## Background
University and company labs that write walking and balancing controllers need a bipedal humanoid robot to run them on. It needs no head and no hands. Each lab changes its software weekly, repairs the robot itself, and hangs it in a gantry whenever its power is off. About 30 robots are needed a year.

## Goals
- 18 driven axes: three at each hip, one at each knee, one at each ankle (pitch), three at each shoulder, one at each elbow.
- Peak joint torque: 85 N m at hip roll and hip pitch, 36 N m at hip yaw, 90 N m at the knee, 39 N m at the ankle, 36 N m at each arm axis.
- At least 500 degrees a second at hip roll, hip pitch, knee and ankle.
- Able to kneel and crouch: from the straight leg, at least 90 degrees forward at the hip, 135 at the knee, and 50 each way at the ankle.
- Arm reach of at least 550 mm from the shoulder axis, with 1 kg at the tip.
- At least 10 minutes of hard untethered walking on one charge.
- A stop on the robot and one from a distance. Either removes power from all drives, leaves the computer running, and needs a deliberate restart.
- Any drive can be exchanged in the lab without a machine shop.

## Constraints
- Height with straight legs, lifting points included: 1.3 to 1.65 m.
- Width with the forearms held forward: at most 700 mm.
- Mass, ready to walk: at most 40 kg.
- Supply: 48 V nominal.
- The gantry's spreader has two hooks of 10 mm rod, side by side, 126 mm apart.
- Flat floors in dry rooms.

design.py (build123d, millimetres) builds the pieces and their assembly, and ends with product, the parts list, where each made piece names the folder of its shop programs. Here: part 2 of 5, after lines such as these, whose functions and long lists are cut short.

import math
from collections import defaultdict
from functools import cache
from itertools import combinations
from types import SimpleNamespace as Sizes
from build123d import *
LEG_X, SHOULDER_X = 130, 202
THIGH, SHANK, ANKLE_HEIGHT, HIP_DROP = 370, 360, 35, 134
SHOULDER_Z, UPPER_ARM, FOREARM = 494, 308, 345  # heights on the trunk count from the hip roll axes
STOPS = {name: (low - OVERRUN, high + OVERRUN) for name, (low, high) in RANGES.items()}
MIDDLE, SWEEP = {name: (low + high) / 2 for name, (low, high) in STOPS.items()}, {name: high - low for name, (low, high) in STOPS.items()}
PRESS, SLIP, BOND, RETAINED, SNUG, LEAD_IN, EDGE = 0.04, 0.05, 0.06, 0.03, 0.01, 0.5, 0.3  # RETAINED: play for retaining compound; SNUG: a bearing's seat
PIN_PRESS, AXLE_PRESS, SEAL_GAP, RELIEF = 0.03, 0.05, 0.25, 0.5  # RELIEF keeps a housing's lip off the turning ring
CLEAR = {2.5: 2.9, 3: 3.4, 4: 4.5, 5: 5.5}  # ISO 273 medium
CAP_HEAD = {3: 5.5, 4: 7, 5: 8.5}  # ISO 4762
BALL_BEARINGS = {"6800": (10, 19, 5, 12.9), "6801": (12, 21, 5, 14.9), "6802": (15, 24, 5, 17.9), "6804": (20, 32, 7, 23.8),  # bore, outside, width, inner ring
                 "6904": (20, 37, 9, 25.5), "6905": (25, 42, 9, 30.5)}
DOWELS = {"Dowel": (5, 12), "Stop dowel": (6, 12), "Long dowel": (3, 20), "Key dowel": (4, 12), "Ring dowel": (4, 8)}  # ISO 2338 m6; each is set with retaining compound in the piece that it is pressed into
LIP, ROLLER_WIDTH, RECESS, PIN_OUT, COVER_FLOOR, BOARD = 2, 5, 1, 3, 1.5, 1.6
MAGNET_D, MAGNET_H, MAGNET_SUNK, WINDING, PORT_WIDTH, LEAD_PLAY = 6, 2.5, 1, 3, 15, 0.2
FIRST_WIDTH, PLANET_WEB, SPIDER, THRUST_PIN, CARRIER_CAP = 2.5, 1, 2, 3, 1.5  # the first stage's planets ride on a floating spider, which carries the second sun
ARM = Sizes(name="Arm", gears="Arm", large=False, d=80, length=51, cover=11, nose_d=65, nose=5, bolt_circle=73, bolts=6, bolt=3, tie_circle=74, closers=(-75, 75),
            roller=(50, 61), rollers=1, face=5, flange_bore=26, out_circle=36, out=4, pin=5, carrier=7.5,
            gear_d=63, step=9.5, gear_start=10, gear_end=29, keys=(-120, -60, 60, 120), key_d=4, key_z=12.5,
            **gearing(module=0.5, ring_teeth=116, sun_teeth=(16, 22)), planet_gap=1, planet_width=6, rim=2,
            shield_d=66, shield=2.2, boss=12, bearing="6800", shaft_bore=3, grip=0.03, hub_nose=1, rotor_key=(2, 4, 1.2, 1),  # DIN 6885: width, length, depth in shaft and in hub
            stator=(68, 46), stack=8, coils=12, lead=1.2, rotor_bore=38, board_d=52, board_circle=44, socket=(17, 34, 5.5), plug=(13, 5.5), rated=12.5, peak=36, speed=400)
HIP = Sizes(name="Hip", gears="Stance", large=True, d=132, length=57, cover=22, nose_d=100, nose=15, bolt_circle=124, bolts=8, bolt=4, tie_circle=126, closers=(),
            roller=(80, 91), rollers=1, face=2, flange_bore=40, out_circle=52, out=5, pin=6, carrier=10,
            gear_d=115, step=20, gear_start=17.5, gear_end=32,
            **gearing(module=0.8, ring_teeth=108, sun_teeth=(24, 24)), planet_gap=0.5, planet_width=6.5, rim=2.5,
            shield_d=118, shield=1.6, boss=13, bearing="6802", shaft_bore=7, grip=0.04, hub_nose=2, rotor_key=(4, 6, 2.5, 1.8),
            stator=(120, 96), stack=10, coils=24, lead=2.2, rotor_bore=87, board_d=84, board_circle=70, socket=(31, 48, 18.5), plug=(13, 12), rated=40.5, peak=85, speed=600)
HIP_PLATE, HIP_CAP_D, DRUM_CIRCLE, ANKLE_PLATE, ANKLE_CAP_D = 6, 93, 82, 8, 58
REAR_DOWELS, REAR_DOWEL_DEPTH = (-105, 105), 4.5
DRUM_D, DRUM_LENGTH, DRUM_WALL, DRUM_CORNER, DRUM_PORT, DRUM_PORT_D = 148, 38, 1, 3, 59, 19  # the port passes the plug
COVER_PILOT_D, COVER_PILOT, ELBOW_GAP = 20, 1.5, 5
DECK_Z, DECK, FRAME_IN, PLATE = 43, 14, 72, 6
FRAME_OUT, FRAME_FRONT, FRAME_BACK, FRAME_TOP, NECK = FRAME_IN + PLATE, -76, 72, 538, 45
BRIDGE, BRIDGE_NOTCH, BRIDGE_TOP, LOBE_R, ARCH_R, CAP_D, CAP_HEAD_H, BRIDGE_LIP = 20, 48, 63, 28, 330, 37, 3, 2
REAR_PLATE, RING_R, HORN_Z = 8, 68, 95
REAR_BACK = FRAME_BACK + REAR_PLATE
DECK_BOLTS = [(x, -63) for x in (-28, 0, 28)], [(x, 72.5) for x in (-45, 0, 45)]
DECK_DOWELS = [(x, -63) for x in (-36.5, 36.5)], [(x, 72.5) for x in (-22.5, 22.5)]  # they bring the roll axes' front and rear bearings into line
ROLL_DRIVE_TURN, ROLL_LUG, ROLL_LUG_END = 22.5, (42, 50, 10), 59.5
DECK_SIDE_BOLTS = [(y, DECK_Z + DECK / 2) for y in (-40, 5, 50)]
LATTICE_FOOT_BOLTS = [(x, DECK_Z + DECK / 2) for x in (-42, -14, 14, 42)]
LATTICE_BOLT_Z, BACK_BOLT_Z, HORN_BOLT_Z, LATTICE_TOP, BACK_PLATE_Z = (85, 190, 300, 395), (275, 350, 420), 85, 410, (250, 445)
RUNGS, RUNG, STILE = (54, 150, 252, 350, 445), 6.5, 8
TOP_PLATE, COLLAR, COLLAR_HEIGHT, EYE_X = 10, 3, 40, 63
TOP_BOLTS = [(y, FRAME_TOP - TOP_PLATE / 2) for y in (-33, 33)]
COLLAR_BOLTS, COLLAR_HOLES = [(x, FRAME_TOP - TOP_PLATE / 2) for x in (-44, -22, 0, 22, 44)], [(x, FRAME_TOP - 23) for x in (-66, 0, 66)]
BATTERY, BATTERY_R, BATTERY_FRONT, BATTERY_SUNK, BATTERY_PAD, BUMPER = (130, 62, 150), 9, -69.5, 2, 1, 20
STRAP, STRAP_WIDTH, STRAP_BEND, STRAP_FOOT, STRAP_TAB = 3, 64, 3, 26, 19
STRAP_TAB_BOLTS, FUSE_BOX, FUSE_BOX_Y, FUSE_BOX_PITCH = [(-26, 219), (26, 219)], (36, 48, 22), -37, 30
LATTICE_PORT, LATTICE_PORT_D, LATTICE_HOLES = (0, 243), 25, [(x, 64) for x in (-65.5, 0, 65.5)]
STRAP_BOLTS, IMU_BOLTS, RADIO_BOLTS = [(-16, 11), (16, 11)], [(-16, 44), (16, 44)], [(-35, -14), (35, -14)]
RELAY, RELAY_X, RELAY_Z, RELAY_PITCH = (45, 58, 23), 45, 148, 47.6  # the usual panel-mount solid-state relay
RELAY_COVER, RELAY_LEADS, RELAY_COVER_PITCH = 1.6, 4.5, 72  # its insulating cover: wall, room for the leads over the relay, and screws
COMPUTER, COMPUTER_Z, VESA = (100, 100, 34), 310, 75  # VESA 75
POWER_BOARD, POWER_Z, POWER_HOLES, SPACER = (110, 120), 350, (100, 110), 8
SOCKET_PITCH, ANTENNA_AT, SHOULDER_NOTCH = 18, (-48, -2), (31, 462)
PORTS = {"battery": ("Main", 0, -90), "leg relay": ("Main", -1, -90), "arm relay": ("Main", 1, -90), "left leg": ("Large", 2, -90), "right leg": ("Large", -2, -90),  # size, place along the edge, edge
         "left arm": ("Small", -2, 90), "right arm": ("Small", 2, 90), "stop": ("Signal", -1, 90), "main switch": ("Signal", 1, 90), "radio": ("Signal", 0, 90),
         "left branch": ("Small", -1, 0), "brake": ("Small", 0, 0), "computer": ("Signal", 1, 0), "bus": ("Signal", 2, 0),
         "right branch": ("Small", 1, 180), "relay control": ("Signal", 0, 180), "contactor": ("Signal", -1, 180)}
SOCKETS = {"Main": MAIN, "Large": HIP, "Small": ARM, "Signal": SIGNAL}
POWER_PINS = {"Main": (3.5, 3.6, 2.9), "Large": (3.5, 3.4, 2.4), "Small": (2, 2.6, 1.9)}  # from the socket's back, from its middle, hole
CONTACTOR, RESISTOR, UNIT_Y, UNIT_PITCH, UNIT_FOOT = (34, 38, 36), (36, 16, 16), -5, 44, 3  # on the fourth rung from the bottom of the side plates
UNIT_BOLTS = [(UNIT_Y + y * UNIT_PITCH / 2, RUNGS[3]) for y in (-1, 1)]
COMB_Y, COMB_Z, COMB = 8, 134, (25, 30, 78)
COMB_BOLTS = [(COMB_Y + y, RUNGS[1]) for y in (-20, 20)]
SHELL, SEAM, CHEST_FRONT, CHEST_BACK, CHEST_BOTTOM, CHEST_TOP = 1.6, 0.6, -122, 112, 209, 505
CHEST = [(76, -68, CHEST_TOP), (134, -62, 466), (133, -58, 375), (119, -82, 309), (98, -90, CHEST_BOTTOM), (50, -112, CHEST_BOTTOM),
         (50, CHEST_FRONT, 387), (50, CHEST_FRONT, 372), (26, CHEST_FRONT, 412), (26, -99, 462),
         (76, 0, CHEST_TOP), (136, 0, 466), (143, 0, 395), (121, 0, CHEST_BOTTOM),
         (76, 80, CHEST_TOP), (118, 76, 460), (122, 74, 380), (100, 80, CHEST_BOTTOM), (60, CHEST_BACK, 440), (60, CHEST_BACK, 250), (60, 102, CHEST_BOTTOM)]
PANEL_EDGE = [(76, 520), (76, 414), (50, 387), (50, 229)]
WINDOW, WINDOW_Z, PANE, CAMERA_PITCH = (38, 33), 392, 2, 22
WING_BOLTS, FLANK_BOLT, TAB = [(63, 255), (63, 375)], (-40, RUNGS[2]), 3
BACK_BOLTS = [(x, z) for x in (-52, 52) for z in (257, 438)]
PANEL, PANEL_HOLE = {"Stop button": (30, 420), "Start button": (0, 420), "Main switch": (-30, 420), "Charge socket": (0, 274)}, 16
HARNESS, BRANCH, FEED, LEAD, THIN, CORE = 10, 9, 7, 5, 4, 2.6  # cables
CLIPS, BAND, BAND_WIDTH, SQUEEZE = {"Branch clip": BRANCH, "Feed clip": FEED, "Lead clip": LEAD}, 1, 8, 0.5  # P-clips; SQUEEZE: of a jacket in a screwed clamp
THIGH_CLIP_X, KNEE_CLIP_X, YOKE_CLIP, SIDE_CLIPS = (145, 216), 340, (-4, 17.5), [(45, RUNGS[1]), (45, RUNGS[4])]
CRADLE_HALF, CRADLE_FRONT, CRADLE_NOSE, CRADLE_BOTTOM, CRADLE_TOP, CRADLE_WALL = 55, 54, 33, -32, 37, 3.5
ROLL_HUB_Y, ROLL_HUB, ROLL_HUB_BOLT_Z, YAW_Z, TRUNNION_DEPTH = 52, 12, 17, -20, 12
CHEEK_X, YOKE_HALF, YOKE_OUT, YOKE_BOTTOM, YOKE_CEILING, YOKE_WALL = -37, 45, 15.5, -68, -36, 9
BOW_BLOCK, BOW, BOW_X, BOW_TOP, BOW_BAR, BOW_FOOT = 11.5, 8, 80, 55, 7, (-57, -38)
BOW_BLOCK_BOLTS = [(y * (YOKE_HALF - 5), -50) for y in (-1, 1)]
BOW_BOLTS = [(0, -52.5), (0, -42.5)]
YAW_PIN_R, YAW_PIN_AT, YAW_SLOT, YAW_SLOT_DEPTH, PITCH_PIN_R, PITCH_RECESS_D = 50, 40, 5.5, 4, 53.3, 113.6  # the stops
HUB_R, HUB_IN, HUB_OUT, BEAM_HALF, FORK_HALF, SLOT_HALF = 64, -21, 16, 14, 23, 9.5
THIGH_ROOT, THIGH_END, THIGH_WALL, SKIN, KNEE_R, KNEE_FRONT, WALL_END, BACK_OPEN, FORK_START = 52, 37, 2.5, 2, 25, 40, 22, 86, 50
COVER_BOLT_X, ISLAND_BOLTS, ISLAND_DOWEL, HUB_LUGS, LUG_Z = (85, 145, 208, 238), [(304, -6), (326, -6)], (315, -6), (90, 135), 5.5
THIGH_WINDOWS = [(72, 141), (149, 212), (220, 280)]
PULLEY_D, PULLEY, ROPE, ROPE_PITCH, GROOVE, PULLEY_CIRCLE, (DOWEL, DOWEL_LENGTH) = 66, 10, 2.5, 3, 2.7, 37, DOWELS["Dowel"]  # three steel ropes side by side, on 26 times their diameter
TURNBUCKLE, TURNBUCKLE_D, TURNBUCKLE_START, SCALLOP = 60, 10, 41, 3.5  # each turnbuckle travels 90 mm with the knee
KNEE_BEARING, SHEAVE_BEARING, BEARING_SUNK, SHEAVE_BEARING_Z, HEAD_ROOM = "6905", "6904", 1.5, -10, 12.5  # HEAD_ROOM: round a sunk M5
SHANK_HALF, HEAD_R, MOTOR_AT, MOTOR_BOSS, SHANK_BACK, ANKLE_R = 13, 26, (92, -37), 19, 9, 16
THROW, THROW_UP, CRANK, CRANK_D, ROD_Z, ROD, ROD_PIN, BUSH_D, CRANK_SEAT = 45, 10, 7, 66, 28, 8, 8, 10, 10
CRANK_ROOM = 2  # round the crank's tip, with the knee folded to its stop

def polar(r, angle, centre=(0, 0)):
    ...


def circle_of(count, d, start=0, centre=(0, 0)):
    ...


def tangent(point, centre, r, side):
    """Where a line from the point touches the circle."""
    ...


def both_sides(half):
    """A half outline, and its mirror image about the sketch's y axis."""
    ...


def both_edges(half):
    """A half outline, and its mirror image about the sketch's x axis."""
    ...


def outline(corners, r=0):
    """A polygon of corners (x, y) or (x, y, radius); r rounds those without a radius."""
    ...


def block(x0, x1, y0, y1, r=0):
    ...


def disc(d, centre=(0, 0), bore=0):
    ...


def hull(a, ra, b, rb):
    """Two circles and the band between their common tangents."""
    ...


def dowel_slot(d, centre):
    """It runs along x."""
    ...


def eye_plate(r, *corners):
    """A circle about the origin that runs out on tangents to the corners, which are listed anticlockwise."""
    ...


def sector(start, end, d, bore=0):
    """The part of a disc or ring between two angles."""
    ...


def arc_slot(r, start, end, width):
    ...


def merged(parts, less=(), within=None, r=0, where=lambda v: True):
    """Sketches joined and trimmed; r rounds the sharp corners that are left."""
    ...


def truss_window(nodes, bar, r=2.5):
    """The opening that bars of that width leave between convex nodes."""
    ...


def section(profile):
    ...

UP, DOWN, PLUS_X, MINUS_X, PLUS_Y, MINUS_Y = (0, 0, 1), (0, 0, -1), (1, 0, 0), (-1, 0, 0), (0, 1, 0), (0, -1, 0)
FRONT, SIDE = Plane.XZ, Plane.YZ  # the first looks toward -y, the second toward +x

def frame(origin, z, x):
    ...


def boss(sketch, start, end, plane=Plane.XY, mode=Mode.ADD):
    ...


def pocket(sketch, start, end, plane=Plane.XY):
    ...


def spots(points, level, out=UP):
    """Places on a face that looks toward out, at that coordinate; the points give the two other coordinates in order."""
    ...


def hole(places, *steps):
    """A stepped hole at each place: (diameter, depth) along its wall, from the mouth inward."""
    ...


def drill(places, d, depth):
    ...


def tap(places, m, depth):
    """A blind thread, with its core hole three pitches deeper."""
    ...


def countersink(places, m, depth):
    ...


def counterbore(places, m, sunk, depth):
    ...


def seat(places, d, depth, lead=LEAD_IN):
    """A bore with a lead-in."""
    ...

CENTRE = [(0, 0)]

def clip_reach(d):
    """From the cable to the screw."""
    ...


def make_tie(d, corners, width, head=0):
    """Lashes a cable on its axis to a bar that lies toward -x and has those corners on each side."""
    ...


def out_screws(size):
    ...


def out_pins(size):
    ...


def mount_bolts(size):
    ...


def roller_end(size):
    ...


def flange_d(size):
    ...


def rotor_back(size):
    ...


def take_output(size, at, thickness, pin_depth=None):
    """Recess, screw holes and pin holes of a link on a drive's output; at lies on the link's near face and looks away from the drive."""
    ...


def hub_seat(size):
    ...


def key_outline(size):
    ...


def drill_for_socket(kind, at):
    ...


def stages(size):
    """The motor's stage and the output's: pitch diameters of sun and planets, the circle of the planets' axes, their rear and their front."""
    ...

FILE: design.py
def make_carrier_plate(size):
    """The aluminium part of the carrier: pilot, rim against the output bearing, and tapped body."""
    front, back, body = -roller_end(size), -roller_end(size) - size.carrier, max(size.out_circle + 2.5 * size.out, stages(size)[1].circle + size.pin + 3)
    with BuildPart() as plate:
        revolve(section([(0, front + CARRIER_CAP), (size.flange_bore - 4, front + CARRIER_CAP), (size.flange_bore - 4, back), (body, back), (body, front - 4), (flange_d(size), front - 2), (flange_d(size), front),
                         (size.flange_bore - SLIP, front), (size.flange_bore - SLIP, front + 3), (0, front + 3)]), Axis.Z)
        drill(spots(out_screws(size), front), size.out, size.carrier)
    return plate.part


def make_carrier(size):
    """Carrier with its two steel drive pins; it closes the gear case. Behind its three planets floats the spider with the second sun and the first three planets,
    whose thrust pin runs on the carrier's cap. The wheels are drawn without teeth, and in one with spider and carrier, though each turns by itself"""
    (first, second), hub = stages(size), size.pin + 3
    spider_rear, spider_front = first.front + RELIEF, second.rear - RELIEF
    with BuildPart() as carrier:
        add(make_carrier_plate(size))
        boss(merged([disc(size.pin - 0.03, c) for c in out_pins(size)]), -roller_end(size), size.face + PIN_OUT)
        boss(disc(THRUST_PIN), spider_front, CARRIER_CAP - roller_end(size))
        boss(merged([disc(second.sun + 1), *[hull((0, 0), hub / 2, c, hub / 2) for c in circle_of(3, first.circle)]]), spider_rear, spider_front)
        boss(disc(second.sun, bore=second.sun - 2 * size.rim), spider_front, second.front)
        for stage, root in ((first, spider_rear), (second, -roller_end(size) - size.carrier)):
            axes, planet = circle_of(3, stage.circle), stage.planet - 0.6
            boss(merged([disc(size.pin, c) for c in axes]), stage.front, root)
            boss(merged([disc(planet, c) for c in axes]), stage.rear, stage.front)
            pocket(merged([disc(planet - 2 * size.rim, c, hub) for c in axes]), stage.rear, stage.front - PLANET_WEB)
    return carrier.part


def make_sun(size):
    """In one piece with the rotor's ground shaft, which carries both bearings (clearance C3), the hub and the encoder's magnet."""
    shaft, _, _, race = BALL_BEARINGS[size.bearing]
    first, end, collar, back, bore = stages(size)[0], -size.gear_end, -size.gear_end - size.boss + 0.05, rotor_back(size), size.shaft_bore
    with BuildPart() as sun:
        revolve(section([(0, collar), (bore, collar), (bore, first.front), (first.sun, first.front), (first.sun, end + 1.5), (race - 0.5, end + 1.5), (race - 0.5, end), (shaft + SNUG / 2, end), (shaft + SNUG / 2, collar),
                         (hub_seat(size) + size.grip, collar), (hub_seat(size) + size.grip, back), (MAGNET_D + 0.1, back, 0), (MAGNET_D + 0.1, back + MAGNET_SUNK), (0, back + MAGNET_SUNK)]), Axis.Z)
        pocket(key_outline(size), back, back + size.rotor_key[1])
    return sun.part


@cache
def make_knee_drum():
    """Spun cup over the knee drive's cover; its floor's inside is z = 0."""
    with BuildPart() as drum:
        r, inner = DRUM_D / 2, DRUM_D / 2 - DRUM_WALL
        revolve(Plane.XZ * outline([(0, -DRUM_WALL), (r, -DRUM_WALL, DRUM_CORNER + DRUM_WALL), (r, DRUM_LENGTH), (inner, DRUM_LENGTH), (inner, 0, DRUM_CORNER), (0, 0)]), Axis.Z)
        drill(spots(drum_screws(), 0), CLEAR[3], DRUM_WALL)
        drill(spots([(DRUM_PORT, 0)], 0), DRUM_PORT_D, DRUM_WALL)
    return drum.part


CLAMP_FOOT = 4


def drum_screws():
    """The first two also hold the harness clamp."""
    return circle_of(4, DRUM_CIRCLE, -45)


@cache
def make_harness_clamp():
    """Squeezes the harness's jacket onto the knee drum behind a bell mouth, and hoods the single cores that run on to the port."""
    (_, (x, y), *_), grip, port = drum_screws(), HARNESS - SQUEEZE, (DRUM_PORT, 0)
    with BuildPart() as clamp:
        boss(hull((x + 2, 0), HARNESS / 2 + 1.5, port, DRUM_PORT_D / 2 + 3.5), 0, grip + 1.5)
        fillet(clamp.edges().group_by(Axis.Z)[-1], 2)
        boss(outline(both_sides([(y + 5, 0), (y + 5, CLAMP_FOOT), (y - 4, CLAMP_FOOT), (HARNESS / 2 + 3, grip + 3, 4)])), x - 6, x + 6, SIDE)
        pocket(hull((x + 11, 0), HARNESS / 2, port, DRUM_PORT_D / 2 + 2), 0, grip)
        pocket(hull((0, 0), HARNESS / 2, (0, grip - HARNESS / 2), HARNESS / 2), x - 6, x + 11, SIDE)
        hole(spots([(0, grip - HARNESS / 2)], x - 6, MINUS_X), (HARNESS + 3, 0), (HARNESS, 3))
        drill(spots(drum_screws()[:2], CLAMP_FOOT), CLEAR[3], CLAMP_FOOT)
    return clamp.part


# ---- Pelvis and trunk

ROLL_AXES = [(-LEG_X, 0), (LEG_X, 0)]
BRIDGE_BACK = FRAME_FRONT + BRIDGE


@cache
def make_bridge():
    shoulder, crown, lobe = (FRAME_OUT, BRIDGE_TOP), (0, 1), (LEG_X, 0)
    _, bearing, width, _ = BALL_BEARINGS["6804"]
    half = [(BRIDGE_NOTCH, DECK_Z, 6), (FRAME_IN, BRIDGE_TOP), shoulder, tangent(shoulder, lobe, LOBE_R, -1), lobe, tangent(crown, lobe, LOBE_R, 1), (*crown, ARCH_R)]
    with BuildPart() as bridge:
        boss(merged([outline(both_sides(half)), *[disc(2 * LOBE_R, c) for c in ROLL_AXES]]), -BRIDGE_BACK, -FRAME_FRONT, FRONT)
        pocket(outline(both_sides([(40, 25), (76, 54), (108, 35), (108, -18), (0, 5, ARCH_R)]), 5.5), -BRIDGE_BACK, -FRAME_FRONT - 2.5, FRONT)
        pocket(merged([Pos(x, 0) * Rot(0, 0, a) * arc_slot(22, -105, 105, 6.4) for (x, _), a in zip(ROLL_AXES, (180, 0))]), -BRIDGE_BACK, -FRAME_FRONT - CAP_HEAD_H - 2, FRONT)
        drill(spots(ROLL_AXES, FRAME_FRONT, MINUS_Y), CAP_D + 2, CAP_HEAD_H)
        seat(spots(ROLL_AXES, FRAME_FRONT + CAP_HEAD_H, MINUS_Y), bearing - SNUG, BRIDGE - CAP_HEAD_H - BRIDGE_LIP)
        drill(spots(ROLL_AXES, FRAME_FRONT, MINUS_Y), bearing - 4, BRIDGE)
        tap(spots(DECK_BOLTS[0], DECK_Z), 5, 11.5)
        drill(spots(DECK_DOWELS[0], DECK_Z), DOWEL, DOWEL_LENGTH / 2 + 1)
    return bridge.part


def bridge_cap_profile():
    _, d, width, _ = BALL_BEARINGS["6804"]
    end = BRIDGE_LIP + width - BRIDGE
    return [(0, 0), (CAP_D, 0, LEAD_IN), (CAP_D, -CAP_HEAD_H), (d + PRESS, -CAP_HEAD_H), (d + PRESS, end, LEAD_IN), (d - 5, end), (d - 5, -2), (0, -2)]


@cache
def make_bridge_cap():
    with BuildPart() as cap:
        revolve(section(bridge_cap_profile()), Axis.Z)
    return cap.part


def roll_lugs(side):
    """The two stops that the roll hub's top and bottom meet, on the inner side of that axis"""
    near, far, deep = ROLL_LUG
    return [Pos(side * LEG_X, 0) * Rot(0, 0, side * angle) * block(-side * far, -side * near, way * -CRADLE_BOTTOM, way * (deep - CRADLE_BOTTOM), 1) for angle, way in zip(STOPS["hip roll"], (1, -1))]


@cache
def make_rear_plate():
    horn, ring, belly = (FRAME_OUT + 3, HORN_Z), (LEG_X, 0), -22
    half = [(FRAME_IN, DECK_Z, 5.5), (FRAME_IN, HORN_Z), horn, tangent(horn, ring, RING_R, -1), ring, (LEG_X, belly)]
    with BuildPart() as plate:
        boss(merged([outline(both_sides(half)), *[disc(2 * RING_R, c) for c in ROLL_AXES]], r=10, where=lambda v: abs(v.Y - belly) < 0.1), -REAR_BACK, -FRAME_BACK, FRONT)
        boss(block(-56, 56, 25, DECK_Z), -FRAME_BACK, HIP.nose - REAR_BACK, FRONT)
        pocket(block(-55, 55, belly + 7, 21, 8), -REAR_BACK, -FRAME_BACK, FRONT)
        pocket(merged([Pos(side * LEG_X, 0) * Rot(0, 0, 90 - side * 90) * merged([disc(2 * HIP.nose_d - 87)], [sector(90, 270, 2 * RING_R)], r=5.5) for side in (-1, 1)]), -REAR_BACK + 4, -FRAME_BACK, FRONT)
        pocket(merged([outline([(side * x, z) for x, z in ((80, 52), (80, 86), (118, 68))], 5.5) for side in (-1, 1)]), -REAR_BACK + 2, -FRAME_BACK, FRONT)
        boss(merged(roll_lugs(-1) + roll_lugs(1)), -FRAME_BACK, -ROLL_LUG_END, FRONT)
        seat(spots(ROLL_AXES, REAR_BACK, PLUS_Y), HIP.nose_d, REAR_PLATE)
        drill(spots([p for c in ROLL_AXES for p in circle_of(HIP.bolts, HIP.bolt_circle, 180 / HIP.bolts - ROLL_DRIVE_TURN, c)], REAR_BACK, PLUS_Y), CLEAR[HIP.bolt], REAR_PLATE)
        drill(spots(both_sides([(FRAME_IN + PLATE / 2, HORN_BOLT_Z)]), REAR_BACK, PLUS_Y), CLEAR[3], REAR_PLATE)
        tap(spots(DECK_BOLTS[1], DECK_Z), 5, 11.5)
        drill(spots(DECK_DOWELS[1], DECK_Z), DOWEL, DOWEL_LENGTH / 2 + 1)
    return plate.part


@cache
def make_deck():
    top, front = DECK_Z + DECK, FRAME_FRONT + PLATE
    with BuildPart() as deck:
        boss(outline(both_sides([(46, front), (46, -52, 3.5), (FRAME_IN, -52), (FRAME_IN, 65), (64, 65, 3.5), (64, REAR_BACK)])), DECK_Z, top)
        pocket(block(-BATTERY[0] / 2 - 0.5, BATTERY[0] / 2 + 0.5, front - 9, BATTERY_FRONT + BATTERY[1] + 4, 3.5), top - BATTERY_SUNK, top)
        pocket(block(-60, 60, -48, 62, 6), DECK_Z, top - 4.5)
        pocket(merged([block(x, x + 52, -43, -14, 6) for x in (-56, 4)] + [block(x, x + 32, 20, 56, 6) for x in (-56, 24)]), DECK_Z, top)
        counterbore(spots([*DECK_BOLTS[0], *DECK_BOLTS[1]], top), 5, 8, DECK)
        drill(spots([left for _, left in DECK_DOWELS], top), DOWEL, DECK)
        pocket(merged([dowel_slot(DOWEL, right) for right, _ in DECK_DOWELS]), DECK_Z, top)  # of each pair of dowels one locates, and the other only aligns
        drill(spots([*STRAP_BOLTS, *IMU_BOLTS], top), 3, 4.5)
        tap(spots(DECK_SIDE_BOLTS, FRAME_IN, PLUS_X) + spots(DECK_SIDE_BOLTS, -FRAME_IN, MINUS_X), 4, 7.5)
        tap(spots(LATTICE_FOOT_BOLTS, front, MINUS_Y), 3, 7)
    return deck.part


def shoulder_ties():
    return circle_of(4, ARM.tie_circle, 45, (0, SHOULDER_Z))


def round_shoulder(angles):
    return [polar(ARM.tie_circle / 2, a - 90, (0, SHOULDER_Z)) for a in angles]


@cache
def make_side_plate():
    """Flat: its x is the robot's y."""
    front, back, knee = FRAME_FRONT + STILE - RUNG / 2, FRAME_BACK - STILE + RUNG / 2, RUNGS[-1] + 7
    with BuildPart() as plate:
        boss(outline([(BRIDGE_BACK + 0.5, DECK_Z + 1), (FRAME_BACK, DECK_Z + 1), (FRAME_BACK, knee, 10), (NECK, SHOULDER_Z, 10), (NECK, FRAME_TOP, 2), (-NECK, FRAME_TOP, 2),
                      (-NECK, SHOULDER_Z, 10), (FRAME_FRONT, knee, 10), (FRAME_FRONT, BRIDGE_TOP), (BRIDGE_BACK + 0.5, BRIDGE_TOP)]), 0, PLATE)
        for k, (low, high) in enumerate(zip(RUNGS, RUNGS[1:])):
            a, b = (back, front) if k % 2 else (front, back)
            pocket(truss_window([(a, low + (0 if k else 16)), (b, low), (b, high)], RUNG, 4), 0, PLATE)
            pocket(truss_window([(a, low + (0 if k else 16)), (b, high), (a, high)], RUNG, 4), 0, PLATE)
        pocket(truss_window([(front + 3, RUNGS[-1]), (back - 3, RUNGS[-1]), (44, 465), (-44, 465)], RUNG, 3), 0, PLATE)
        pocket(merged([Pos(0, SHOULDER_Z) * Rot(0, 0, a) * outline(both_edges([(15, 8), (far, 8 + (far - 15) / 2)]), 4) for a, far in ((0, 29), (90, 36), (180, 29))]), 0, PLATE)
        drill(spots([(0, SHOULDER_Z)], PLATE), COVER_PILOT_D, PLATE)
        edge_bolts = [(FRAME_FRONT + PLATE / 2, z) for z in LATTICE_BOLT_Z] + [(FRAME_BACK - PLATE / 2, z) for z in BACK_BOLT_Z]
        drill(spots(shoulder_ties() + edge_bolts, PLATE), CLEAR[3], PLATE)
        drill(spots(DECK_SIDE_BOLTS + TOP_BOLTS, PLATE), CLEAR[4], PLATE)
        drill(spots([*COMB_BOLTS, *UNIT_BOLTS, FLANK_BOLT, *[(y + clip_reach(LEAD), z) for y, z in SIDE_CLIPS]], PLATE), 3, PLATE)
        drill(spots(round_shoulder(REAR_DOWELS), PLATE), DOWELS["Long dowel"][0], PLATE)
        drill(spots(round_shoulder(ARM.closers), PLATE), CAP_HEAD[3] + 1, PLATE)
        tap(spots([(HORN_BOLT_Z, PLATE / 2)], FRAME_BACK, PLUS_X), 3, 5)
    return plate.part


def relay_bolts(pitch=RELAY_PITCH):
    return [(x, RELAY_Z + z * pitch / 2) for x in (-RELAY_X, RELAY_X) for z in (-1, 1)]


def grid(width, height, centre):
    return [(x * width / 2, centre + z * height / 2) for x in (-1, 1) for z in (-1, 1)]


CAMERA_BOLTS = both_sides([(CAMERA_PITCH / 2, WINDOW_Z)])


def tap_edges(heights):
    points = [(z, PLATE / 2) for z in heights]
    tap(spots(points, FRAME_IN, PLUS_X) + spots(points, -FRAME_IN, MINUS_X), 3, 5)


@cache
def make_lattice():
    """Front wall of the trunk, flat."""
    cells = [[(0, 59), (68, 59), (36, 106)], [(0, 59), (36, 106), (0, 106)], [(68, 59), (67, 106), (36, 106)],
             [(0, 106), (42, 106), (0, 148)], [(0, 148), (42, 106), (42, 190)], [(0, 148), (42, 190), (0, 190)], [(48, 106), (66, 106), (66, 190), (48, 190)],
             [(0, 190), (66, 190), (62, 250)], [(0, 190), (61, 249), (61, 269), (0, 269)],
             [(0, 276), (66, 276), (66, 344), (0, 344)], [(16, 351), (60, 351), (60, 408), (16, 408)]]
    with BuildPart() as lattice:
        boss(outline(both_sides([(BRIDGE_NOTCH, DECK_Z, 6), (FRAME_IN, BRIDGE_TOP), (FRAME_IN, LATTICE_TOP, 2)])), 0, PLATE)
        eyes = [disc(LATTICE_PORT_D + 8, LATTICE_PORT), *[disc(12, c) for c in STRAP_TAB_BOLTS]]
        pocket(merged([truss_window([(side * x, z) for x, z in cell], 6, 2) for cell in cells for side in (-1, 1)] + [block(-13, 13, 354, 384, 2)], eyes), 0, PLATE)
        drill(spots([LATTICE_PORT], PLATE), LATTICE_PORT_D, PLATE)
        drill(spots(LATTICE_HOLES, PLATE), 2.6, PLATE)
        drill(spots(LATTICE_FOOT_BOLTS + CAMERA_BOLTS, PLATE), CLEAR[3], PLATE)
        drill(spots(grid(VESA, VESA, COMPUTER_Z), PLATE), CLEAR[4], PLATE)
        drill(spots(relay_bolts() + STRAP_TAB_BOLTS, PLATE), 4, PLATE)
        drill(spots(both_sides(WING_BOLTS) + relay_bolts(RELAY_COVER_PITCH), PLATE), 3, PLATE)
        tap_edges(LATTICE_BOLT_Z)
    return lattice.part


@cache
def make_back_plate():
    """Rear wall of the trunk, flat"""
    (low, high), (wide, tall) = BACK_PLATE_Z, POWER_HOLES
    with BuildPart() as plate:
        boss(block(-FRAME_IN, FRAME_IN, low, high, 2), 0, PLATE)
        for z0, z1 in [(low + 12, POWER_Z - tall / 2 - 5), (POWER_Z - tall / 2 + 5, POWER_Z + tall / 2 - 5), (POWER_Z + tall / 2 + 5, high - 12)]:
            pocket(block(-62, 62, z0, z1, 6), 0, PLATE)
        drill(spots(BACK_BOLTS + grid(wide, tall, POWER_Z), PLATE), 3, PLATE)
        tap_edges(BACK_BOLT_Z)
    return plate.part


@cache
def make_top_plate():
    under = FRAME_TOP - TOP_PLATE
    with BuildPart() as plate:
        boss(block(-FRAME_IN, FRAME_IN, COLLAR - NECK, NECK), under, FRAME_TOP)
        pocket(block(-57, 57, 12 - NECK, NECK - 4, 5.5), under + 2, FRAME_TOP)
        pocket(block(-24, 24, 16, 34, 5.5), under, FRAME_TOP)  # cable way
        drill(spots(RADIO_BOLTS, FRAME_TOP), CLEAR[3], TOP_PLATE)
        drill(spots([ANTENNA_AT], FRAME_TOP), 10, TOP_PLATE)
        drill(spots(both_sides([(EYE_X, 0)]), FRAME_TOP), 5, TOP_PLATE)
        tap(spots(TOP_BOLTS, FRAME_IN, PLUS_X) + spots(TOP_BOLTS, -FRAME_IN, MINUS_X), 4, 7.5)
        tap(spots(COLLAR_BOLTS, COLLAR - NECK, MINUS_Y), 3, 6)
    return plate.part


@cache
def make_collar():
    with BuildPart() as collar:
        boss(block(-FRAME_IN, FRAME_IN, FRAME_TOP - COLLAR_HEIGHT, FRAME_TOP, 1), 0, COLLAR)
        pocket(merged([block(x, x + 43, FRAME_TOP - 31, FRAME_TOP - 11, 4) for x in (-51, 8)]), 0, COLLAR)
        drill(spots(COLLAR_BOLTS + COLLAR_HOLES, COLLAR), CLEAR[3], COLLAR)
    return collar.part


BATTERY_BACK = BATTERY_FRONT + BATTERY[1]
STRAP_RISE, STRAP_SPAN = BATTERY[2] + 2 * BATTERY_PAD - BATTERY_SUNK, BATTERY_BACK - FRAME_FRONT - PLATE
STRAP_WINDOW = (STRAP_WIDTH / 2 - 12, 24, STRAP_RISE - 24, 8)  # half width, from, to, corner
FUSE_BOX_BOLTS = [(0, FUSE_BOX_Y + y * FUSE_BOX_PITCH / 2) for y in (-1, 1)]


@cache
def make_strap():
    """Runs from the deck over the battery to the lattice, so that the frame shuts the pack in; x runs rearward from the battery's back"""
    inner, outer, (half, low, high, corner) = STRAP_BEND, STRAP_BEND + STRAP, STRAP_WINDOW
    over, end = STRAP_RISE + STRAP, STRAP_RISE + STRAP_TAB
    with BuildPart() as strap:
        boss(outline([(STRAP_FOOT, 0), (STRAP_FOOT, STRAP), (STRAP, STRAP, inner), (STRAP, over, outer), (STRAP - STRAP_SPAN, over, inner), (STRAP - STRAP_SPAN, end), (-STRAP_SPAN, end),
                      (-STRAP_SPAN, STRAP_RISE, outer), (0, STRAP_RISE, inner), (0, 0, outer)]), -STRAP_WIDTH / 2, STRAP_WIDTH / 2, FRONT)
        pocket(block(-half, half, low, high, corner), 0, STRAP, SIDE)
        drill(spots([(y - BATTERY_BACK, x) for x, y in STRAP_BOLTS], STRAP), CLEAR[3], STRAP)
        drill(spots([(x, z - DECK_Z - DECK) for x, z in STRAP_TAB_BOLTS], -STRAP_SPAN, MINUS_X), CLEAR[4], STRAP)
        countersink(spots([(y - BATTERY_BACK, x) for x, y in FUSE_BOX_BOLTS], STRAP_RISE, DOWN), 3, STRAP)
    return strap.part


@cache
def make_comb():
    """Cable guide beside the waist, on the side plate at x = 0."""
    wide, deep, high = COMB
    with BuildPart() as comb:
        boss(outline([(0, -deep / 2), (wide, -deep / 2, 3), (wide, deep / 2, 3), (0, deep / 2)]), 0, high)
        boss(block(-26, 26, RUNGS[1] - COMB_Z - 6, RUNGS[1] - COMB_Z + 6, 4), 0, 3, SIDE)
        pocket(block(2, wide - 2, 2 - deep / 2, deep / 2 - 2, 2), 0, high)
        pocket(merged([block(x, x + 4.5, 14, high - 3, 2) for x in (4.5, 16)]), -deep, deep, FRONT)
        drill(spots([(y - COMB_Y, z - COMB_Z) for y, z in COMB_BOLTS], 3, PLUS_X), CLEAR[3], 3)
    return comb.part


@cache
def chest_facets():
    """The planes that touch three corners and have all others behind them."""
    points, planes = [Vector(s * x, y, z) for x, y, z in CHEST for s in (-1, 1)], {}
    for a, b, c in combinations(points, 3):
        if (normal := (b - a).cross(c - a)).length > 1:
            normal = normal.normalized() * math.copysign(1, normal.dot(a - Vector(0, 0, 350)))
            if all(normal.dot(p - a) < 1e-6 for p in points):
                planes[tuple(round(v, 5) + 0 for v in normal)] = Plane(a, z_dir=normal)
    return list(planes.values())


@cache
def chest_body(inset=0):
    with BuildPart() as body:
        boss(block(-150, 150, -130, 130), CHEST_BOTTOM - inset, CHEST_TOP + 5)
        for plane in chest_facets():
            if plane.z_dir.Z > -0.99:
                split(bisect_by=plane.offset(-inset), keep=Keep.BOTTOM)
    return body.part

@cache
def chest_skin():
    with BuildPart() as skin:
        add(chest_body())
        add(chest_body(SHELL), mode=Mode.SUBTRACT)
        pocket(block(-FRAME_OUT - 1, FRAME_OUT + 1, -NECK - 2, NECK + 2), SHOULDER_Z - 10, FRAME_TOP)
        pocket(disc(ARM.d + 8, (0, SHOULDER_Z)), -150, 150, SIDE)
    return skin.part


def inside_chest(sketch, start, end, plane):
    """A post that ends within the shell's wall."""
    with BuildPart() as post:
        boss(sketch, start, end, plane)
        add(chest_body(SHELL / 2), mode=Mode.INTERSECT)
    return post.part


def panel_outline(gap):
    return outline(both_sides([(x + gap, z - gap) for x, z in PANEL_EDGE]))


def window_outline(grown=0):
    return block(-WINDOW[0] / 2 - grown, WINDOW[0] / 2 + grown, WINDOW_Z - WINDOW[1] / 2 - grown, WINDOW_Z + WINDOW[1] / 2 + grown, 1)


@cache
def make_chest_panel():
    with BuildPart() as panel:
        add(chest_skin())
        boss(panel_outline(-SEAM / 2), 0, 130, FRONT, Mode.INTERSECT)
        for side, (x, z) in [(side, bolt) for side in (-1, 1) for bolt in WING_BOLTS]:
            add(inside_chest(block(side * 42, side * 46, z - 6, z + 6), -FRAME_FRONT, 130, FRONT))
            boss(block(side * 42, side * (x + 6), z - 6, z + 6), -FRAME_FRONT, TAB - FRAME_FRONT, FRONT)
        drill(spots(both_sides(WING_BOLTS), FRAME_FRONT, PLUS_Y), CLEAR[3], TAB)
        add(inside_chest(window_outline(2.5), -CHEST_FRONT - PANE - 2, 130, FRONT))
        pocket(window_outline(0.2), -CHEST_FRONT - PANE, 130, FRONT)
        pocket(window_outline(-3), 110, 130, FRONT)
    return panel.part


@cache
def make_window():
    with BuildPart() as pane:
        boss(window_outline(), 0, PANE)
    return pane.part


@cache
def make_chest_wing(side="left"):
    with BuildPart() as wing:
        add(chest_skin())
        boss(block(SEAM / 2, 150, -130, -SEAM / 2), CHEST_BOTTOM, FRAME_TOP, mode=Mode.INTERSECT)
        pocket(panel_outline(SEAM / 2), 0, 130, FRONT)
        add(inside_chest(merged([disc(10, c) for c in WING_BOLTS]), TAB - FRAME_FRONT, 130, FRONT))
        add(inside_chest(disc(10, FLANK_BOLT), FRAME_OUT, 150, SIDE))
        counterbore(spots(WING_BOLTS, -130, MINUS_Y), 3, 130 + FRAME_FRONT - TAB - 4, 130 + FRAME_FRONT)
        counterbore(spots([FLANK_BOLT], 150, PLUS_X), 3, 150 - FRAME_OUT - 7, 150 - FRAME_OUT)
        if side == "right":
            mirror(about=Plane.XZ, mode=Mode.REPLACE)
    return wing.part


@cache
def make_back_cover():
    """Vented, with the stop and start buttons, the main switch and the charge socket"""
    with BuildPart() as cover:
        add(chest_skin())
        boss(block(-150, 150, SEAM / 2, 130), CHEST_BOTTOM, FRAME_TOP, mode=Mode.INTERSECT)
        add(inside_chest(merged([disc(10, c) for c in BACK_BOLTS]), -130, -FRAME_BACK, FRONT))
        counterbore(spots(BACK_BOLTS, 130, PLUS_Y), 3, 130 - FRAME_BACK - 7, 130 - FRAME_BACK)
        pocket(disc(14, SHOULDER_NOTCH), -150, 150, SIDE)  # cable way
        drill(spots(PANEL.values(), CHEST_BACK, PLUS_Y), PANEL_HOLE + 0.3, SHELL)
        with BuildSketch(FRONT.offset(-CHEST_BACK)):
            with Locations((0, 315)), GridLocations(44, 9, 2, 9):
                SlotOverall(38, 3.5)
        extrude(amount=SHELL, mode=Mode.SUBTRACT)
    return cover.part


# ---- Electric units of the trunk

def make_battery():
    with BuildPart() as battery:
        boss(block(-BATTERY[0] / 2, BATTERY[0] / 2, 0, BATTERY[2], BATTERY_R), -BATTERY[1], 0, FRONT)
        fillet(battery.edges().group_by(Axis.Y)[0] + battery.edges().group_by(Axis.Y)[-1], 3)
    return battery.part


@cache
def make_battery_pad():
    """Under the flat of the battery's bottom"""
    with BuildPart() as pad:
        boss(block(BATTERY_R - BATTERY[0] / 2, BATTERY[0] / 2 - BATTERY_R, 0, BATTERY[1], 4), 0, BATTERY_PAD)
    return pad.part


def make_strap_pad():
    """Keeps the strap and its screws' heads off the battery's top"""
    with BuildPart() as pad:
        boss(block(-STRAP_WIDTH / 2, STRAP_WIDTH / 2, -FUSE_BOX[1] / 2, FUSE_BOX[1] / 2, 2), -BATTERY_PAD, 0)
    return pad.part


def make_fuse_box():
    """Under its lid, every lead of the pack's plus passes a fuse"""
    wide, long, high = FUSE_BOX
    with BuildPart() as box:
        boss(block(-wide / 2, wide / 2, FUSE_BOX_Y - long / 2, FUSE_BOX_Y + long / 2, 3), 0, high)
        drill(spots(FUSE_BOX_BOLTS, 0, DOWN), 3, 6.5)
    return box.part


def make_bumper():
    """Between the battery's flank and a rung of the side plate"""
    with BuildPart() as bumper:
        boss(block(-BUMPER / 2, BUMPER / 2, -BUMPER / 2, BUMPER / 2, 2), 0, FRAME_IN - BATTERY[0] / 2)
    return bumper.part


RELAY_TERMINALS = [(x, y) for y in (-22, 22) for x in (-13.5, 13.5)]  # input 4 (-) and 3 (+), output 1 (-) and 2 (+)


def make_relay():
    wide, long, high = RELAY
    ears = [(0, -RELAY_PITCH / 2), (0, RELAY_PITCH / 2)]
    with BuildPart() as relay:
        boss(block(-wide / 2, wide / 2, -long / 2, long / 2, 2), 0, high - 7)
        boss(block(-wide / 2, wide / 2, -15, 15), high - 7, high)
        boss(merged([disc(8, c) for c in RELAY_TERMINALS]), high - 7, high - 4)
        pocket(merged([hull(c, 5, (0, 2 * c[1]), 5) for c in ears]), 3, high)
        drill(spots(ears, 3), CLEAR[4], 3)
    return relay.part


@cache
def make_relay_cover():
    """Goes on once the relay's leads are screwed down: the 48 V leaves through two openings at the top, the control leads at the side"""
    x, y, inside = RELAY[0] / 2 + 0.5, RELAY[1] / 2 + 0.5, RELAY[2] + RELAY_LEADS
    with BuildPart() as cover:
        boss(block(-x - RELAY_COVER, x + RELAY_COVER, -y - RELAY_COVER, y + RELAY_COVER, 2), 0, inside + RELAY_COVER)
        boss(block(-6, 6, -RELAY_COVER_PITCH / 2 - 5, RELAY_COVER_PITCH / 2 + 5, 2), 0, 3)
        pocket(block(-x, x, -y, y), 0, inside)
        pocket(merged([block(s * 7, s * 20.5, 0, y + 5) for s in (-1, 1)] + [block(-x - 5, x + 5, -27, -9)]), 0, inside)
        drill(spots([(0, -RELAY_COVER_PITCH / 2), (0, RELAY_COVER_PITCH / 2)], 3), CLEAR[3], 3)
    return cover.part


def make_footed_unit(sizes):
    """Contactor or brake resistor, with a lug at each end"""
    long, wide, high = sizes
    with BuildPart() as unit:
        boss(block(-long / 2, long / 2, -wide / 2, wide / 2, 2), 0, high)
        boss(block(-UNIT_PITCH / 2 - 4, UNIT_PITCH / 2 + 4, -5, 5, 2), 0, UNIT_FOOT)
        drill(spots(both_sides([(UNIT_PITCH / 2, 0)]), UNIT_FOOT), CLEAR[3], UNIT_FOOT)
    return unit.part


def make_computer():
    wide, tall, deep = COMPUTER
    with BuildPart() as computer:
        boss(block(-wide / 2, wide / 2, -tall / 2, tall / 2, 6), -deep, 0)
        pocket(merged([block(x - 1.5, x + 1.5, -tall, tall) for x in range(-42, 43, 6)]), -deep, 8 - deep)
        drill(spots(grid(VESA, VESA, 0), 0), 4, 8)
    return computer.part


def make_camera():
    with BuildPart() as camera:
        boss(block(-15, 15, -13, 13, 2), 0, 22)
        boss(disc(14), 22, 38)
        drill(spots(both_sides([(CAMERA_PITCH / 2, 0)]), 0, DOWN), 3, 8)
    return camera.part


def make_radio():
    with BuildPart() as radio:
        boss(block(-55, 55, -39, 10, 3), -24, 0)
        drill(spots(RADIO_BOLTS, 0), 3, 7)
    return radio.part


def make_imu():
    with BuildPart() as imu:
        boss(block(-20, 20, 32, 56, 2), 0, 4)
        boss(block(-12, 12, 32, 56), 4, 14)
        drill(spots(IMU_BOLTS, 4), CLEAR[3], 4)
    return imu.part


def make_power_board():
    with BuildPart() as board:
        boss(block(-POWER_BOARD[0] / 2, POWER_BOARD[0] / 2, -POWER_BOARD[1] / 2, POWER_BOARD[1] / 2), 0, BOARD)
        drill(spots(grid(*POWER_HOLES, 0), BOARD), 3.2, BOARD)
        for name, (kind, _, _) in PORTS.items():
            if kind in POWER_PINS:
                drill_for_socket(kind, port_socket(name))
    return board.part


def port_mouth(name):
    """On the power board: the mouth of that socket, with x pointing out of it."""
    _, place, edge = PORTS[name]
    return Rot(0, 0, edge) * Pos(POWER_BOARD[edge % 180 == 90] / 2, place * SOCKET_PITCH)


def port_socket(name):
    return port_mouth(name) * Pos(-SOCKETS[PORTS[name][0]].socket[1], 0)


def make_panel_switch(head_d, head):
    with BuildPart() as switch:
        revolve(section([(0, head), (head_d, head, 2), (head_d, head - 6), (20, head - 6), (20, 0), (PANEL_HOLE, 0), (PANEL_HOLE, -12), (14, -12), (14, -28), (0, -28)]), Axis.Z)
    return switch.part


def make_panel_nut():
    with BuildPart() as nut:
        with BuildSketch():
            RegularPolygon(9.5, 6, major_radius=False)
            Circle(PANEL_HOLE / 2, mode=Mode.SUBTRACT)
        extrude(amount=3)
    return nut.part


def make_eye_bolt():
    with BuildPart() as eye:
        revolve(section([(0, -9), (5, -9), (5, 0), (13, 0), (11, 6), (0, 6)]), Axis.Z)
        with Locations((0, 0, 15.5)):
            Torus(9, 2.5, rotation=(90, 0, 0))
    return eye.part


# ---- Hip

ROLL_HUB_HALF = CRADLE_HALF - CRADLE_WALL
ROLL_HUB_BOLTS = [(ROLL_HUB_Y + ROLL_HUB / 2, z) for z in (-ROLL_HUB_BOLT_Z, ROLL_HUB_BOLT_Z)]
ROLL_HUB_DOWEL, CRADLE_WINDOW = [(ROLL_HUB_Y + ROLL_HUB / 2, 0)], (-18, 42, -8, 21)


@cache
def make_cradle():
    """Holds the yaw drive; x runs rearward along the roll axis."""
    back, inner, slant = ROLL_HUB_Y + ROLL_HUB, CRADLE_FRONT - CRADLE_WALL, CRADLE_HALF - CRADLE_NOSE
    boss_face, floor = TRUNNION_DEPTH - CRADLE_FRONT, YAW_Z + ARM.nose
    mouth, swing = [(back - 1.5, ROLL_HUB_HALF), (back + 9, ROLL_HUB_HALF + 5)], SWEEP["hip yaw"] / 2 - math.degrees((YAW_SLOT - DOWEL) / 2 / YAW_PIN_R)
    with BuildPart() as cradle:
        boss(outline(both_edges([(-CRADLE_FRONT, CRADLE_NOSE, 4), (slant - CRADLE_FRONT, CRADLE_HALF, 4), (back, CRADLE_HALF)])), CRADLE_BOTTOM, CRADLE_TOP)
        pocket(outline(both_edges([(boss_face, 15, 2), (-inner, 19.5, 6.5), (-inner, CRADLE_NOSE - 1.5, 6.5), (slant - CRADLE_FRONT + 1.5, ROLL_HUB_HALF, 6.5), *mouth])), floor, CRADLE_TOP)
        pocket(outline(both_edges([(ROLL_HUB_Y - 3, 0), (ROLL_HUB_Y - 3, 16, 20), (24, ROLL_HUB_HALF, 6.5), *mouth])[1:]), CRADLE_BOTTOM, floor)
        pocket(merged([block(y - 3.5, y + 3.5, -11, 30, 3.2) for y in (-47.5, 47.5)]), -CRADLE_FRONT, -28, SIDE)
        seat(spots(CENTRE, CRADLE_BOTTOM, DOWN), HIP.roller[1] + RETAINED, ROLLER_WIDTH)
        drill(spots(CENTRE, CRADLE_BOTTOM, DOWN), HIP.roller[1] - 4, YAW_Z - CRADLE_BOTTOM)
        seat(spots(CENTRE, floor), ARM.nose_d, ARM.nose)
        drill(spots([(y, x) for x, y in mount_bolts(ARM)], floor), CLEAR[ARM.bolt], ARM.nose)
        seat(spots(CENTRE, -CRADLE_FRONT, MINUS_X), BALL_BEARINGS["6804"][0], TRUNNION_DEPTH)
        drill(spots(ROLL_HUB_BOLTS, CRADLE_HALF, PLUS_Y) + spots(ROLL_HUB_BOLTS, -CRADLE_HALF, MINUS_Y), CLEAR[5], CRADLE_WALL)
        drill(spots(ROLL_HUB_DOWEL, CRADLE_HALF, PLUS_Y) + spots(ROLL_HUB_DOWEL, -CRADLE_HALF, MINUS_Y), DOWEL, CRADLE_WALL)
        slots = [arc_slot(YAW_PIN_R, at - swing, at + swing, YAW_SLOT) for at in (180 - YAW_PIN_AT, 180 + YAW_PIN_AT)]  # for the yaw stop's pin; each leg uses the inner one
        pocket(merged(slots), CRADLE_BOTTOM, CRADLE_BOTTOM + YAW_SLOT_DEPTH)
        pocket(block(-inner, -30, -30, 30, 6.5), 14, CRADLE_TOP)
        pocket(block(*CRADLE_WINDOW, 6.5), -CRADLE_HALF, CRADLE_HALF, FRONT)
    return cradle.part


@cache
def make_roll_hub():
    """Between the roll drive's output and the cradle's ears; x is upright."""
    with BuildPart() as hub:
        half = ROLL_HUB_HALF - SLIP / 2
        boss(block(CRADLE_BOTTOM, -CRADLE_BOTTOM, -half, half), 0, ROLL_HUB)
        take_output(HIP, Location(), ROLL_HUB)
        drill(spots(CENTRE, ROLL_HUB), 36, ROLL_HUB)
        pocket(merged([block(x * 22.5, x * 29.5, y * 23, y * 48, 3.2) for x in (-1, 1) for y in (-1, 1)]), RECESS + 2, ROLL_HUB)
        edge = [(z, ROLL_HUB / 2) for _, z in ROLL_HUB_BOLTS]
        tap(spots(edge, half, PLUS_Y) + spots(edge, -half, MINUS_Y), 5, 10)
        drill(spots([(0, ROLL_HUB / 2)], half, PLUS_Y) + spots([(0, ROLL_HUB / 2)], -half, MINUS_Y), DOWEL, DOWEL_LENGTH - CRADLE_WALL + 1)
    return hub.part


TRUNNION_COLLAR = -CRADLE_FRONT - BRIDGE_BACK + BRIDGE_LIP


def trunnion_profile():
    d, _, width, race = BALL_BEARINGS["6804"]
    end = TRUNNION_COLLAR + width - 0.2
    return [(14, end), (d + SNUG / 2, end, LEAD_IN), (d + SNUG / 2, TRUNNION_COLLAR), (race - 0.5, TRUNNION_COLLAR), (race - 0.5, 0), (d + PRESS, 0), (d + PRESS, 0.5 - TRUNNION_DEPTH, LEAD_IN), (14, 0.5 - TRUNNION_DEPTH)]


@cache
def make_trunnion():
    with BuildPart() as trunnion:
        revolve(section(trunnion_profile()), Axis.Z)
    return trunnion.part


YOKE_TOP = YAW_Z - ARM.face + RECESS
YOKE_OUTPUT = frame((0, 0, YOKE_TOP), DOWN, PLUS_X)


def yaw_pin():
    return polar(YAW_PIN_R, -90 - YAW_PIN_AT)


@cache
def make_yoke():
    """Hangs under the cradle and carries the pitch drive; the origin is on the roll axis."""
    cheek, top, inner = CHEEK_X + HIP.nose, CRADLE_BOTTOM - 1, YOKE_HALF - YOKE_WALL
    bolts = [(y, z - HIP_DROP) for y, z in mount_bolts(HIP)]
    with BuildPart() as yoke:
        boss(Pos(0, -HIP_DROP) * eye_plate(RING_R, (YOKE_HALF, YOKE_BOTTOM + HIP_DROP), (-YOKE_HALF, YOKE_BOTTOM + HIP_DROP)), CHEEK_X, cheek, SIDE)
        boss(block(-YOKE_HALF, YOKE_HALF, YOKE_BOTTOM, top), CHEEK_X, YOKE_OUT, SIDE)
        pocket(block(-inner, inner, YOKE_BOTTOM - 20, YOKE_CEILING, 8.5), cheek, YOKE_OUT, SIDE)
        pocket(block(-inner, inner, -60, YOKE_CEILING - 6, 6.5), CHEEK_X, cheek - 4, SIDE)
        pocket(merged([block(y - 11, y + 11, -58, YOKE_CEILING - 6.5, 6.5) for y in (-YOKE_CLIP[1], YOKE_CLIP[1])]), CHEEK_X, cheek, SIDE)  # the pitch drive's lead takes the rear one
        boss(merged([disc(flange_d(HIP)), block(CHEEK_X, YOKE_OUT, -YOKE_HALF, YOKE_HALF)], r=6.5, where=lambda v: abs(v.Y) < YOKE_HALF - 1), YOKE_CEILING, top)
        boss(disc(flange_d(HIP)), top, CRADLE_BOTTOM)
        boss(disc(HIP.roller[0] - RETAINED), CRADLE_BOTTOM, YOKE_TOP)
        pocket(disc(HIP.roller[0] - 7, bore=flange_d(ARM) + 6), CRADLE_BOTTOM, YOKE_TOP)
        take_output(ARM, YOKE_OUTPUT, YOKE_TOP - YOKE_CEILING)
        drill(spots(CENTRE, YOKE_TOP), 22, YOKE_TOP - YOKE_CEILING)
        seat(spots([(0, -HIP_DROP)], CHEEK_X, MINUS_X), HIP.nose_d, HIP.nose)
        face = SWEEP["hip pitch"] / 2 + math.degrees(math.asin(DOWELS["Stop dowel"][0] / 2 / PITCH_PIN_R))
        lugs = [sector(*sorted((way * face - 90, way * (face + 14) - 90)), 2 * RING_R, HIP.nose_d - 10) for way in (-1, 1)]  # the thigh's pin runs between them
        pocket(Pos(0, -HIP_DROP) * merged([disc(PITCH_RECESS_D)], lugs, r=3.2, where=lambda v: math.hypot(v.X, v.Y) > HIP.nose_d / 2), CHEEK_X + 5, cheek, SIDE)
        pocket(Pos(0, -HIP_DROP) * merged([arc_slot((PITCH_RECESS_D + 2 * RING_R) / 4, a - 13, a + 13, 6.5) for a in range(180, 361, 45)]), CHEEK_X + 5, cheek, SIDE)
        drill(spots(both_edges([yaw_pin()]), top), DOWEL, DOWEL_LENGTH - YAW_SLOT_DEPTH + 0.5)
        counterbore(spots(bolts, cheek, PLUS_X), HIP.bolt, HIP.nose - REAR_PLATE, HIP.nose)
        tap(spots(BOW_BLOCK_BOLTS, YOKE_OUT, PLUS_X), 4, 8)
        tap(spots(both_edges([(YOKE_CLIP[0], YOKE_CLIP[1] + clip_reach(FEED))]), YOKE_CEILING, DOWN), 3, 7.5)
        drill(spots([(x, -44) for x in (-22, 5)], -YOKE_HALF, MINUS_Y), 2.6, 4)
    return yoke.part


@cache
def make_bow_block():
    with BuildPart() as piece:
        face = YOKE_OUT + BOW_BLOCK
        boss(block(-YOKE_HALF, YOKE_HALF, YOKE_BOTTOM + 8.5, YOKE_CEILING - 0.5, 2), YOKE_OUT, face, SIDE)
        pocket(merged([block(x, x + 27, -57, -39, 3.2) for x in (-34, 7)]), YOKE_OUT, face, SIDE)
        counterbore(spots(BOW_BLOCK_BOLTS, face, PLUS_X), 4, 6, BOW_BLOCK)
        drill(spots(BOW_BOLTS, face, PLUS_X), CLEAR[3], BOW_BLOCK)
    return piece.part


@cache
def make_cable_bow():
    """Leads the leg's harness round the cradle to the yaw axis."""
    foot, (low, high), inner, under = YOKE_OUT + BOW_BLOCK, BOW_FOOT, BOW_X - BOW_BAR, BOW_TOP - BOW_BAR
    with BuildPart() as bow:
        boss(outline([(foot, low), (BOW_X, low, 6), (BOW_X, BOW_TOP, 16), (-12, BOW_TOP, 3), (-12, under, 3), (inner, under, 9), (inner, high, 9), (foot, high)]), -BOW / 2, BOW / 2, FRONT)
        tap(spots(BOW_BOLTS, foot, MINUS_X), 3, 9.5)
    return bow.part


def make_harness_tie():
    return make_tie(HARNESS, [(-HARNESS / 2 - BOW_BAR, BOW / 2)], 4.8, head=4.5)


# ---- Leg

KNEE = (THIGH, 0)


def thigh_half(x):
    return THIGH_ROOT + (THIGH_END - THIGH_ROOT) * x / (THIGH - WALL_END)


def thigh_outline(inset=0, end=THIGH - WALL_END):
    """Past the last cover screw its front edge tapers less, clear of the ropes."""
    bend = COVER_BOLT_X[-1]
    beam = outline([(0, THIGH_ROOT - inset), (end, thigh_half(end) - inset), (end, inset - KNEE_FRONT), (bend, inset - thigh_half(bend)), (0, inset - THIGH_ROOT)])
    return merged([disc(2 * (HUB_R - inset)), beam], r=40 + inset, where=lambda v: 0 < v.X < HUB_R)


def knee_end():
    return Pos(*KNEE) * eye_plate(KNEE_R, (-WALL_END, THIGH_END), (-WALL_END, -KNEE_FRONT))


def cover_bolts():
    return [(x, side * (thigh_half(x) - 4)) for x in COVER_BOLT_X for side in (-1, 1)]


def wall_bosses():
    """Scallops in the thigh's walls round the cover screws."""
    return [outline([(x - 22, y * 1.3), (x, y - math.copysign(SCALLOP, y), 4), (x + 22, y * 1.3)]) for x, y in cover_bolts()]


def thigh_windows():
    return merged([outline(both_edges([(a, thigh_half(a) - 13), (b, thigh_half(b) - 13)]), 9) for a, b in THIGH_WINDOWS])


def fork_cheek(side):
    """The fork's cheek, which ramps up from the beam at 45 degrees."""
    start = THIGH - FORK_START
    with BuildPart() as cheek:
        boss(merged([thigh_outline(), knee_end()]), side * BEAM_HALF, side * FORK_HALF)
        ramp = [(start, side * BEAM_HALF), (start + FORK_HALF - BEAM_HALF, side * FORK_HALF), (THIGH + 30, side * FORK_HALF), (THIGH + 30, side * BEAM_HALF)]
        boss(outline(ramp), -HUB_R, HUB_R, FRONT, Mode.INTERSECT)
    return cheek.part


def knee_seat(side):
    _, d, width, _ = BALL_BEARINGS[KNEE_BEARING]
    mouth = spots([KNEE], side * FORK_HALF, (0, 0, side))
    seat(mouth, d - SNUG, width + BEARING_SUNK)
    drill(mouth, d - 4, FORK_HALF - SLOT_HALF)


def cheek_pockets():
    """Inside the fork's cheeks, on both sides of the island"""
    start, end = THIGH - BACK_OPEN + 6, THIGH - KNEE_R - 3
    return merged([block(start, end, 5 - KNEE_FRONT, -16, 6.5), block(start, end, 4, 33, 6.5)])


def crank_relief():
    """In the rear edge of the fork's outer cheek: the ankle's crank swings through it when the robot kneels"""
    return Pos(*KNEE) * Rot(0, 0, STOPS["knee"][1]) * disc(2 * (THROW + CRANK_SEAT + CRANK_ROOM), MOTOR_AT)


def pitch_pin():
    return polar(PITCH_PIN_R, MIDDLE["hip pitch"])


def handed(side):
    if side == "right":
        mirror(about=Plane.XZ, mode=Mode.REPLACE)
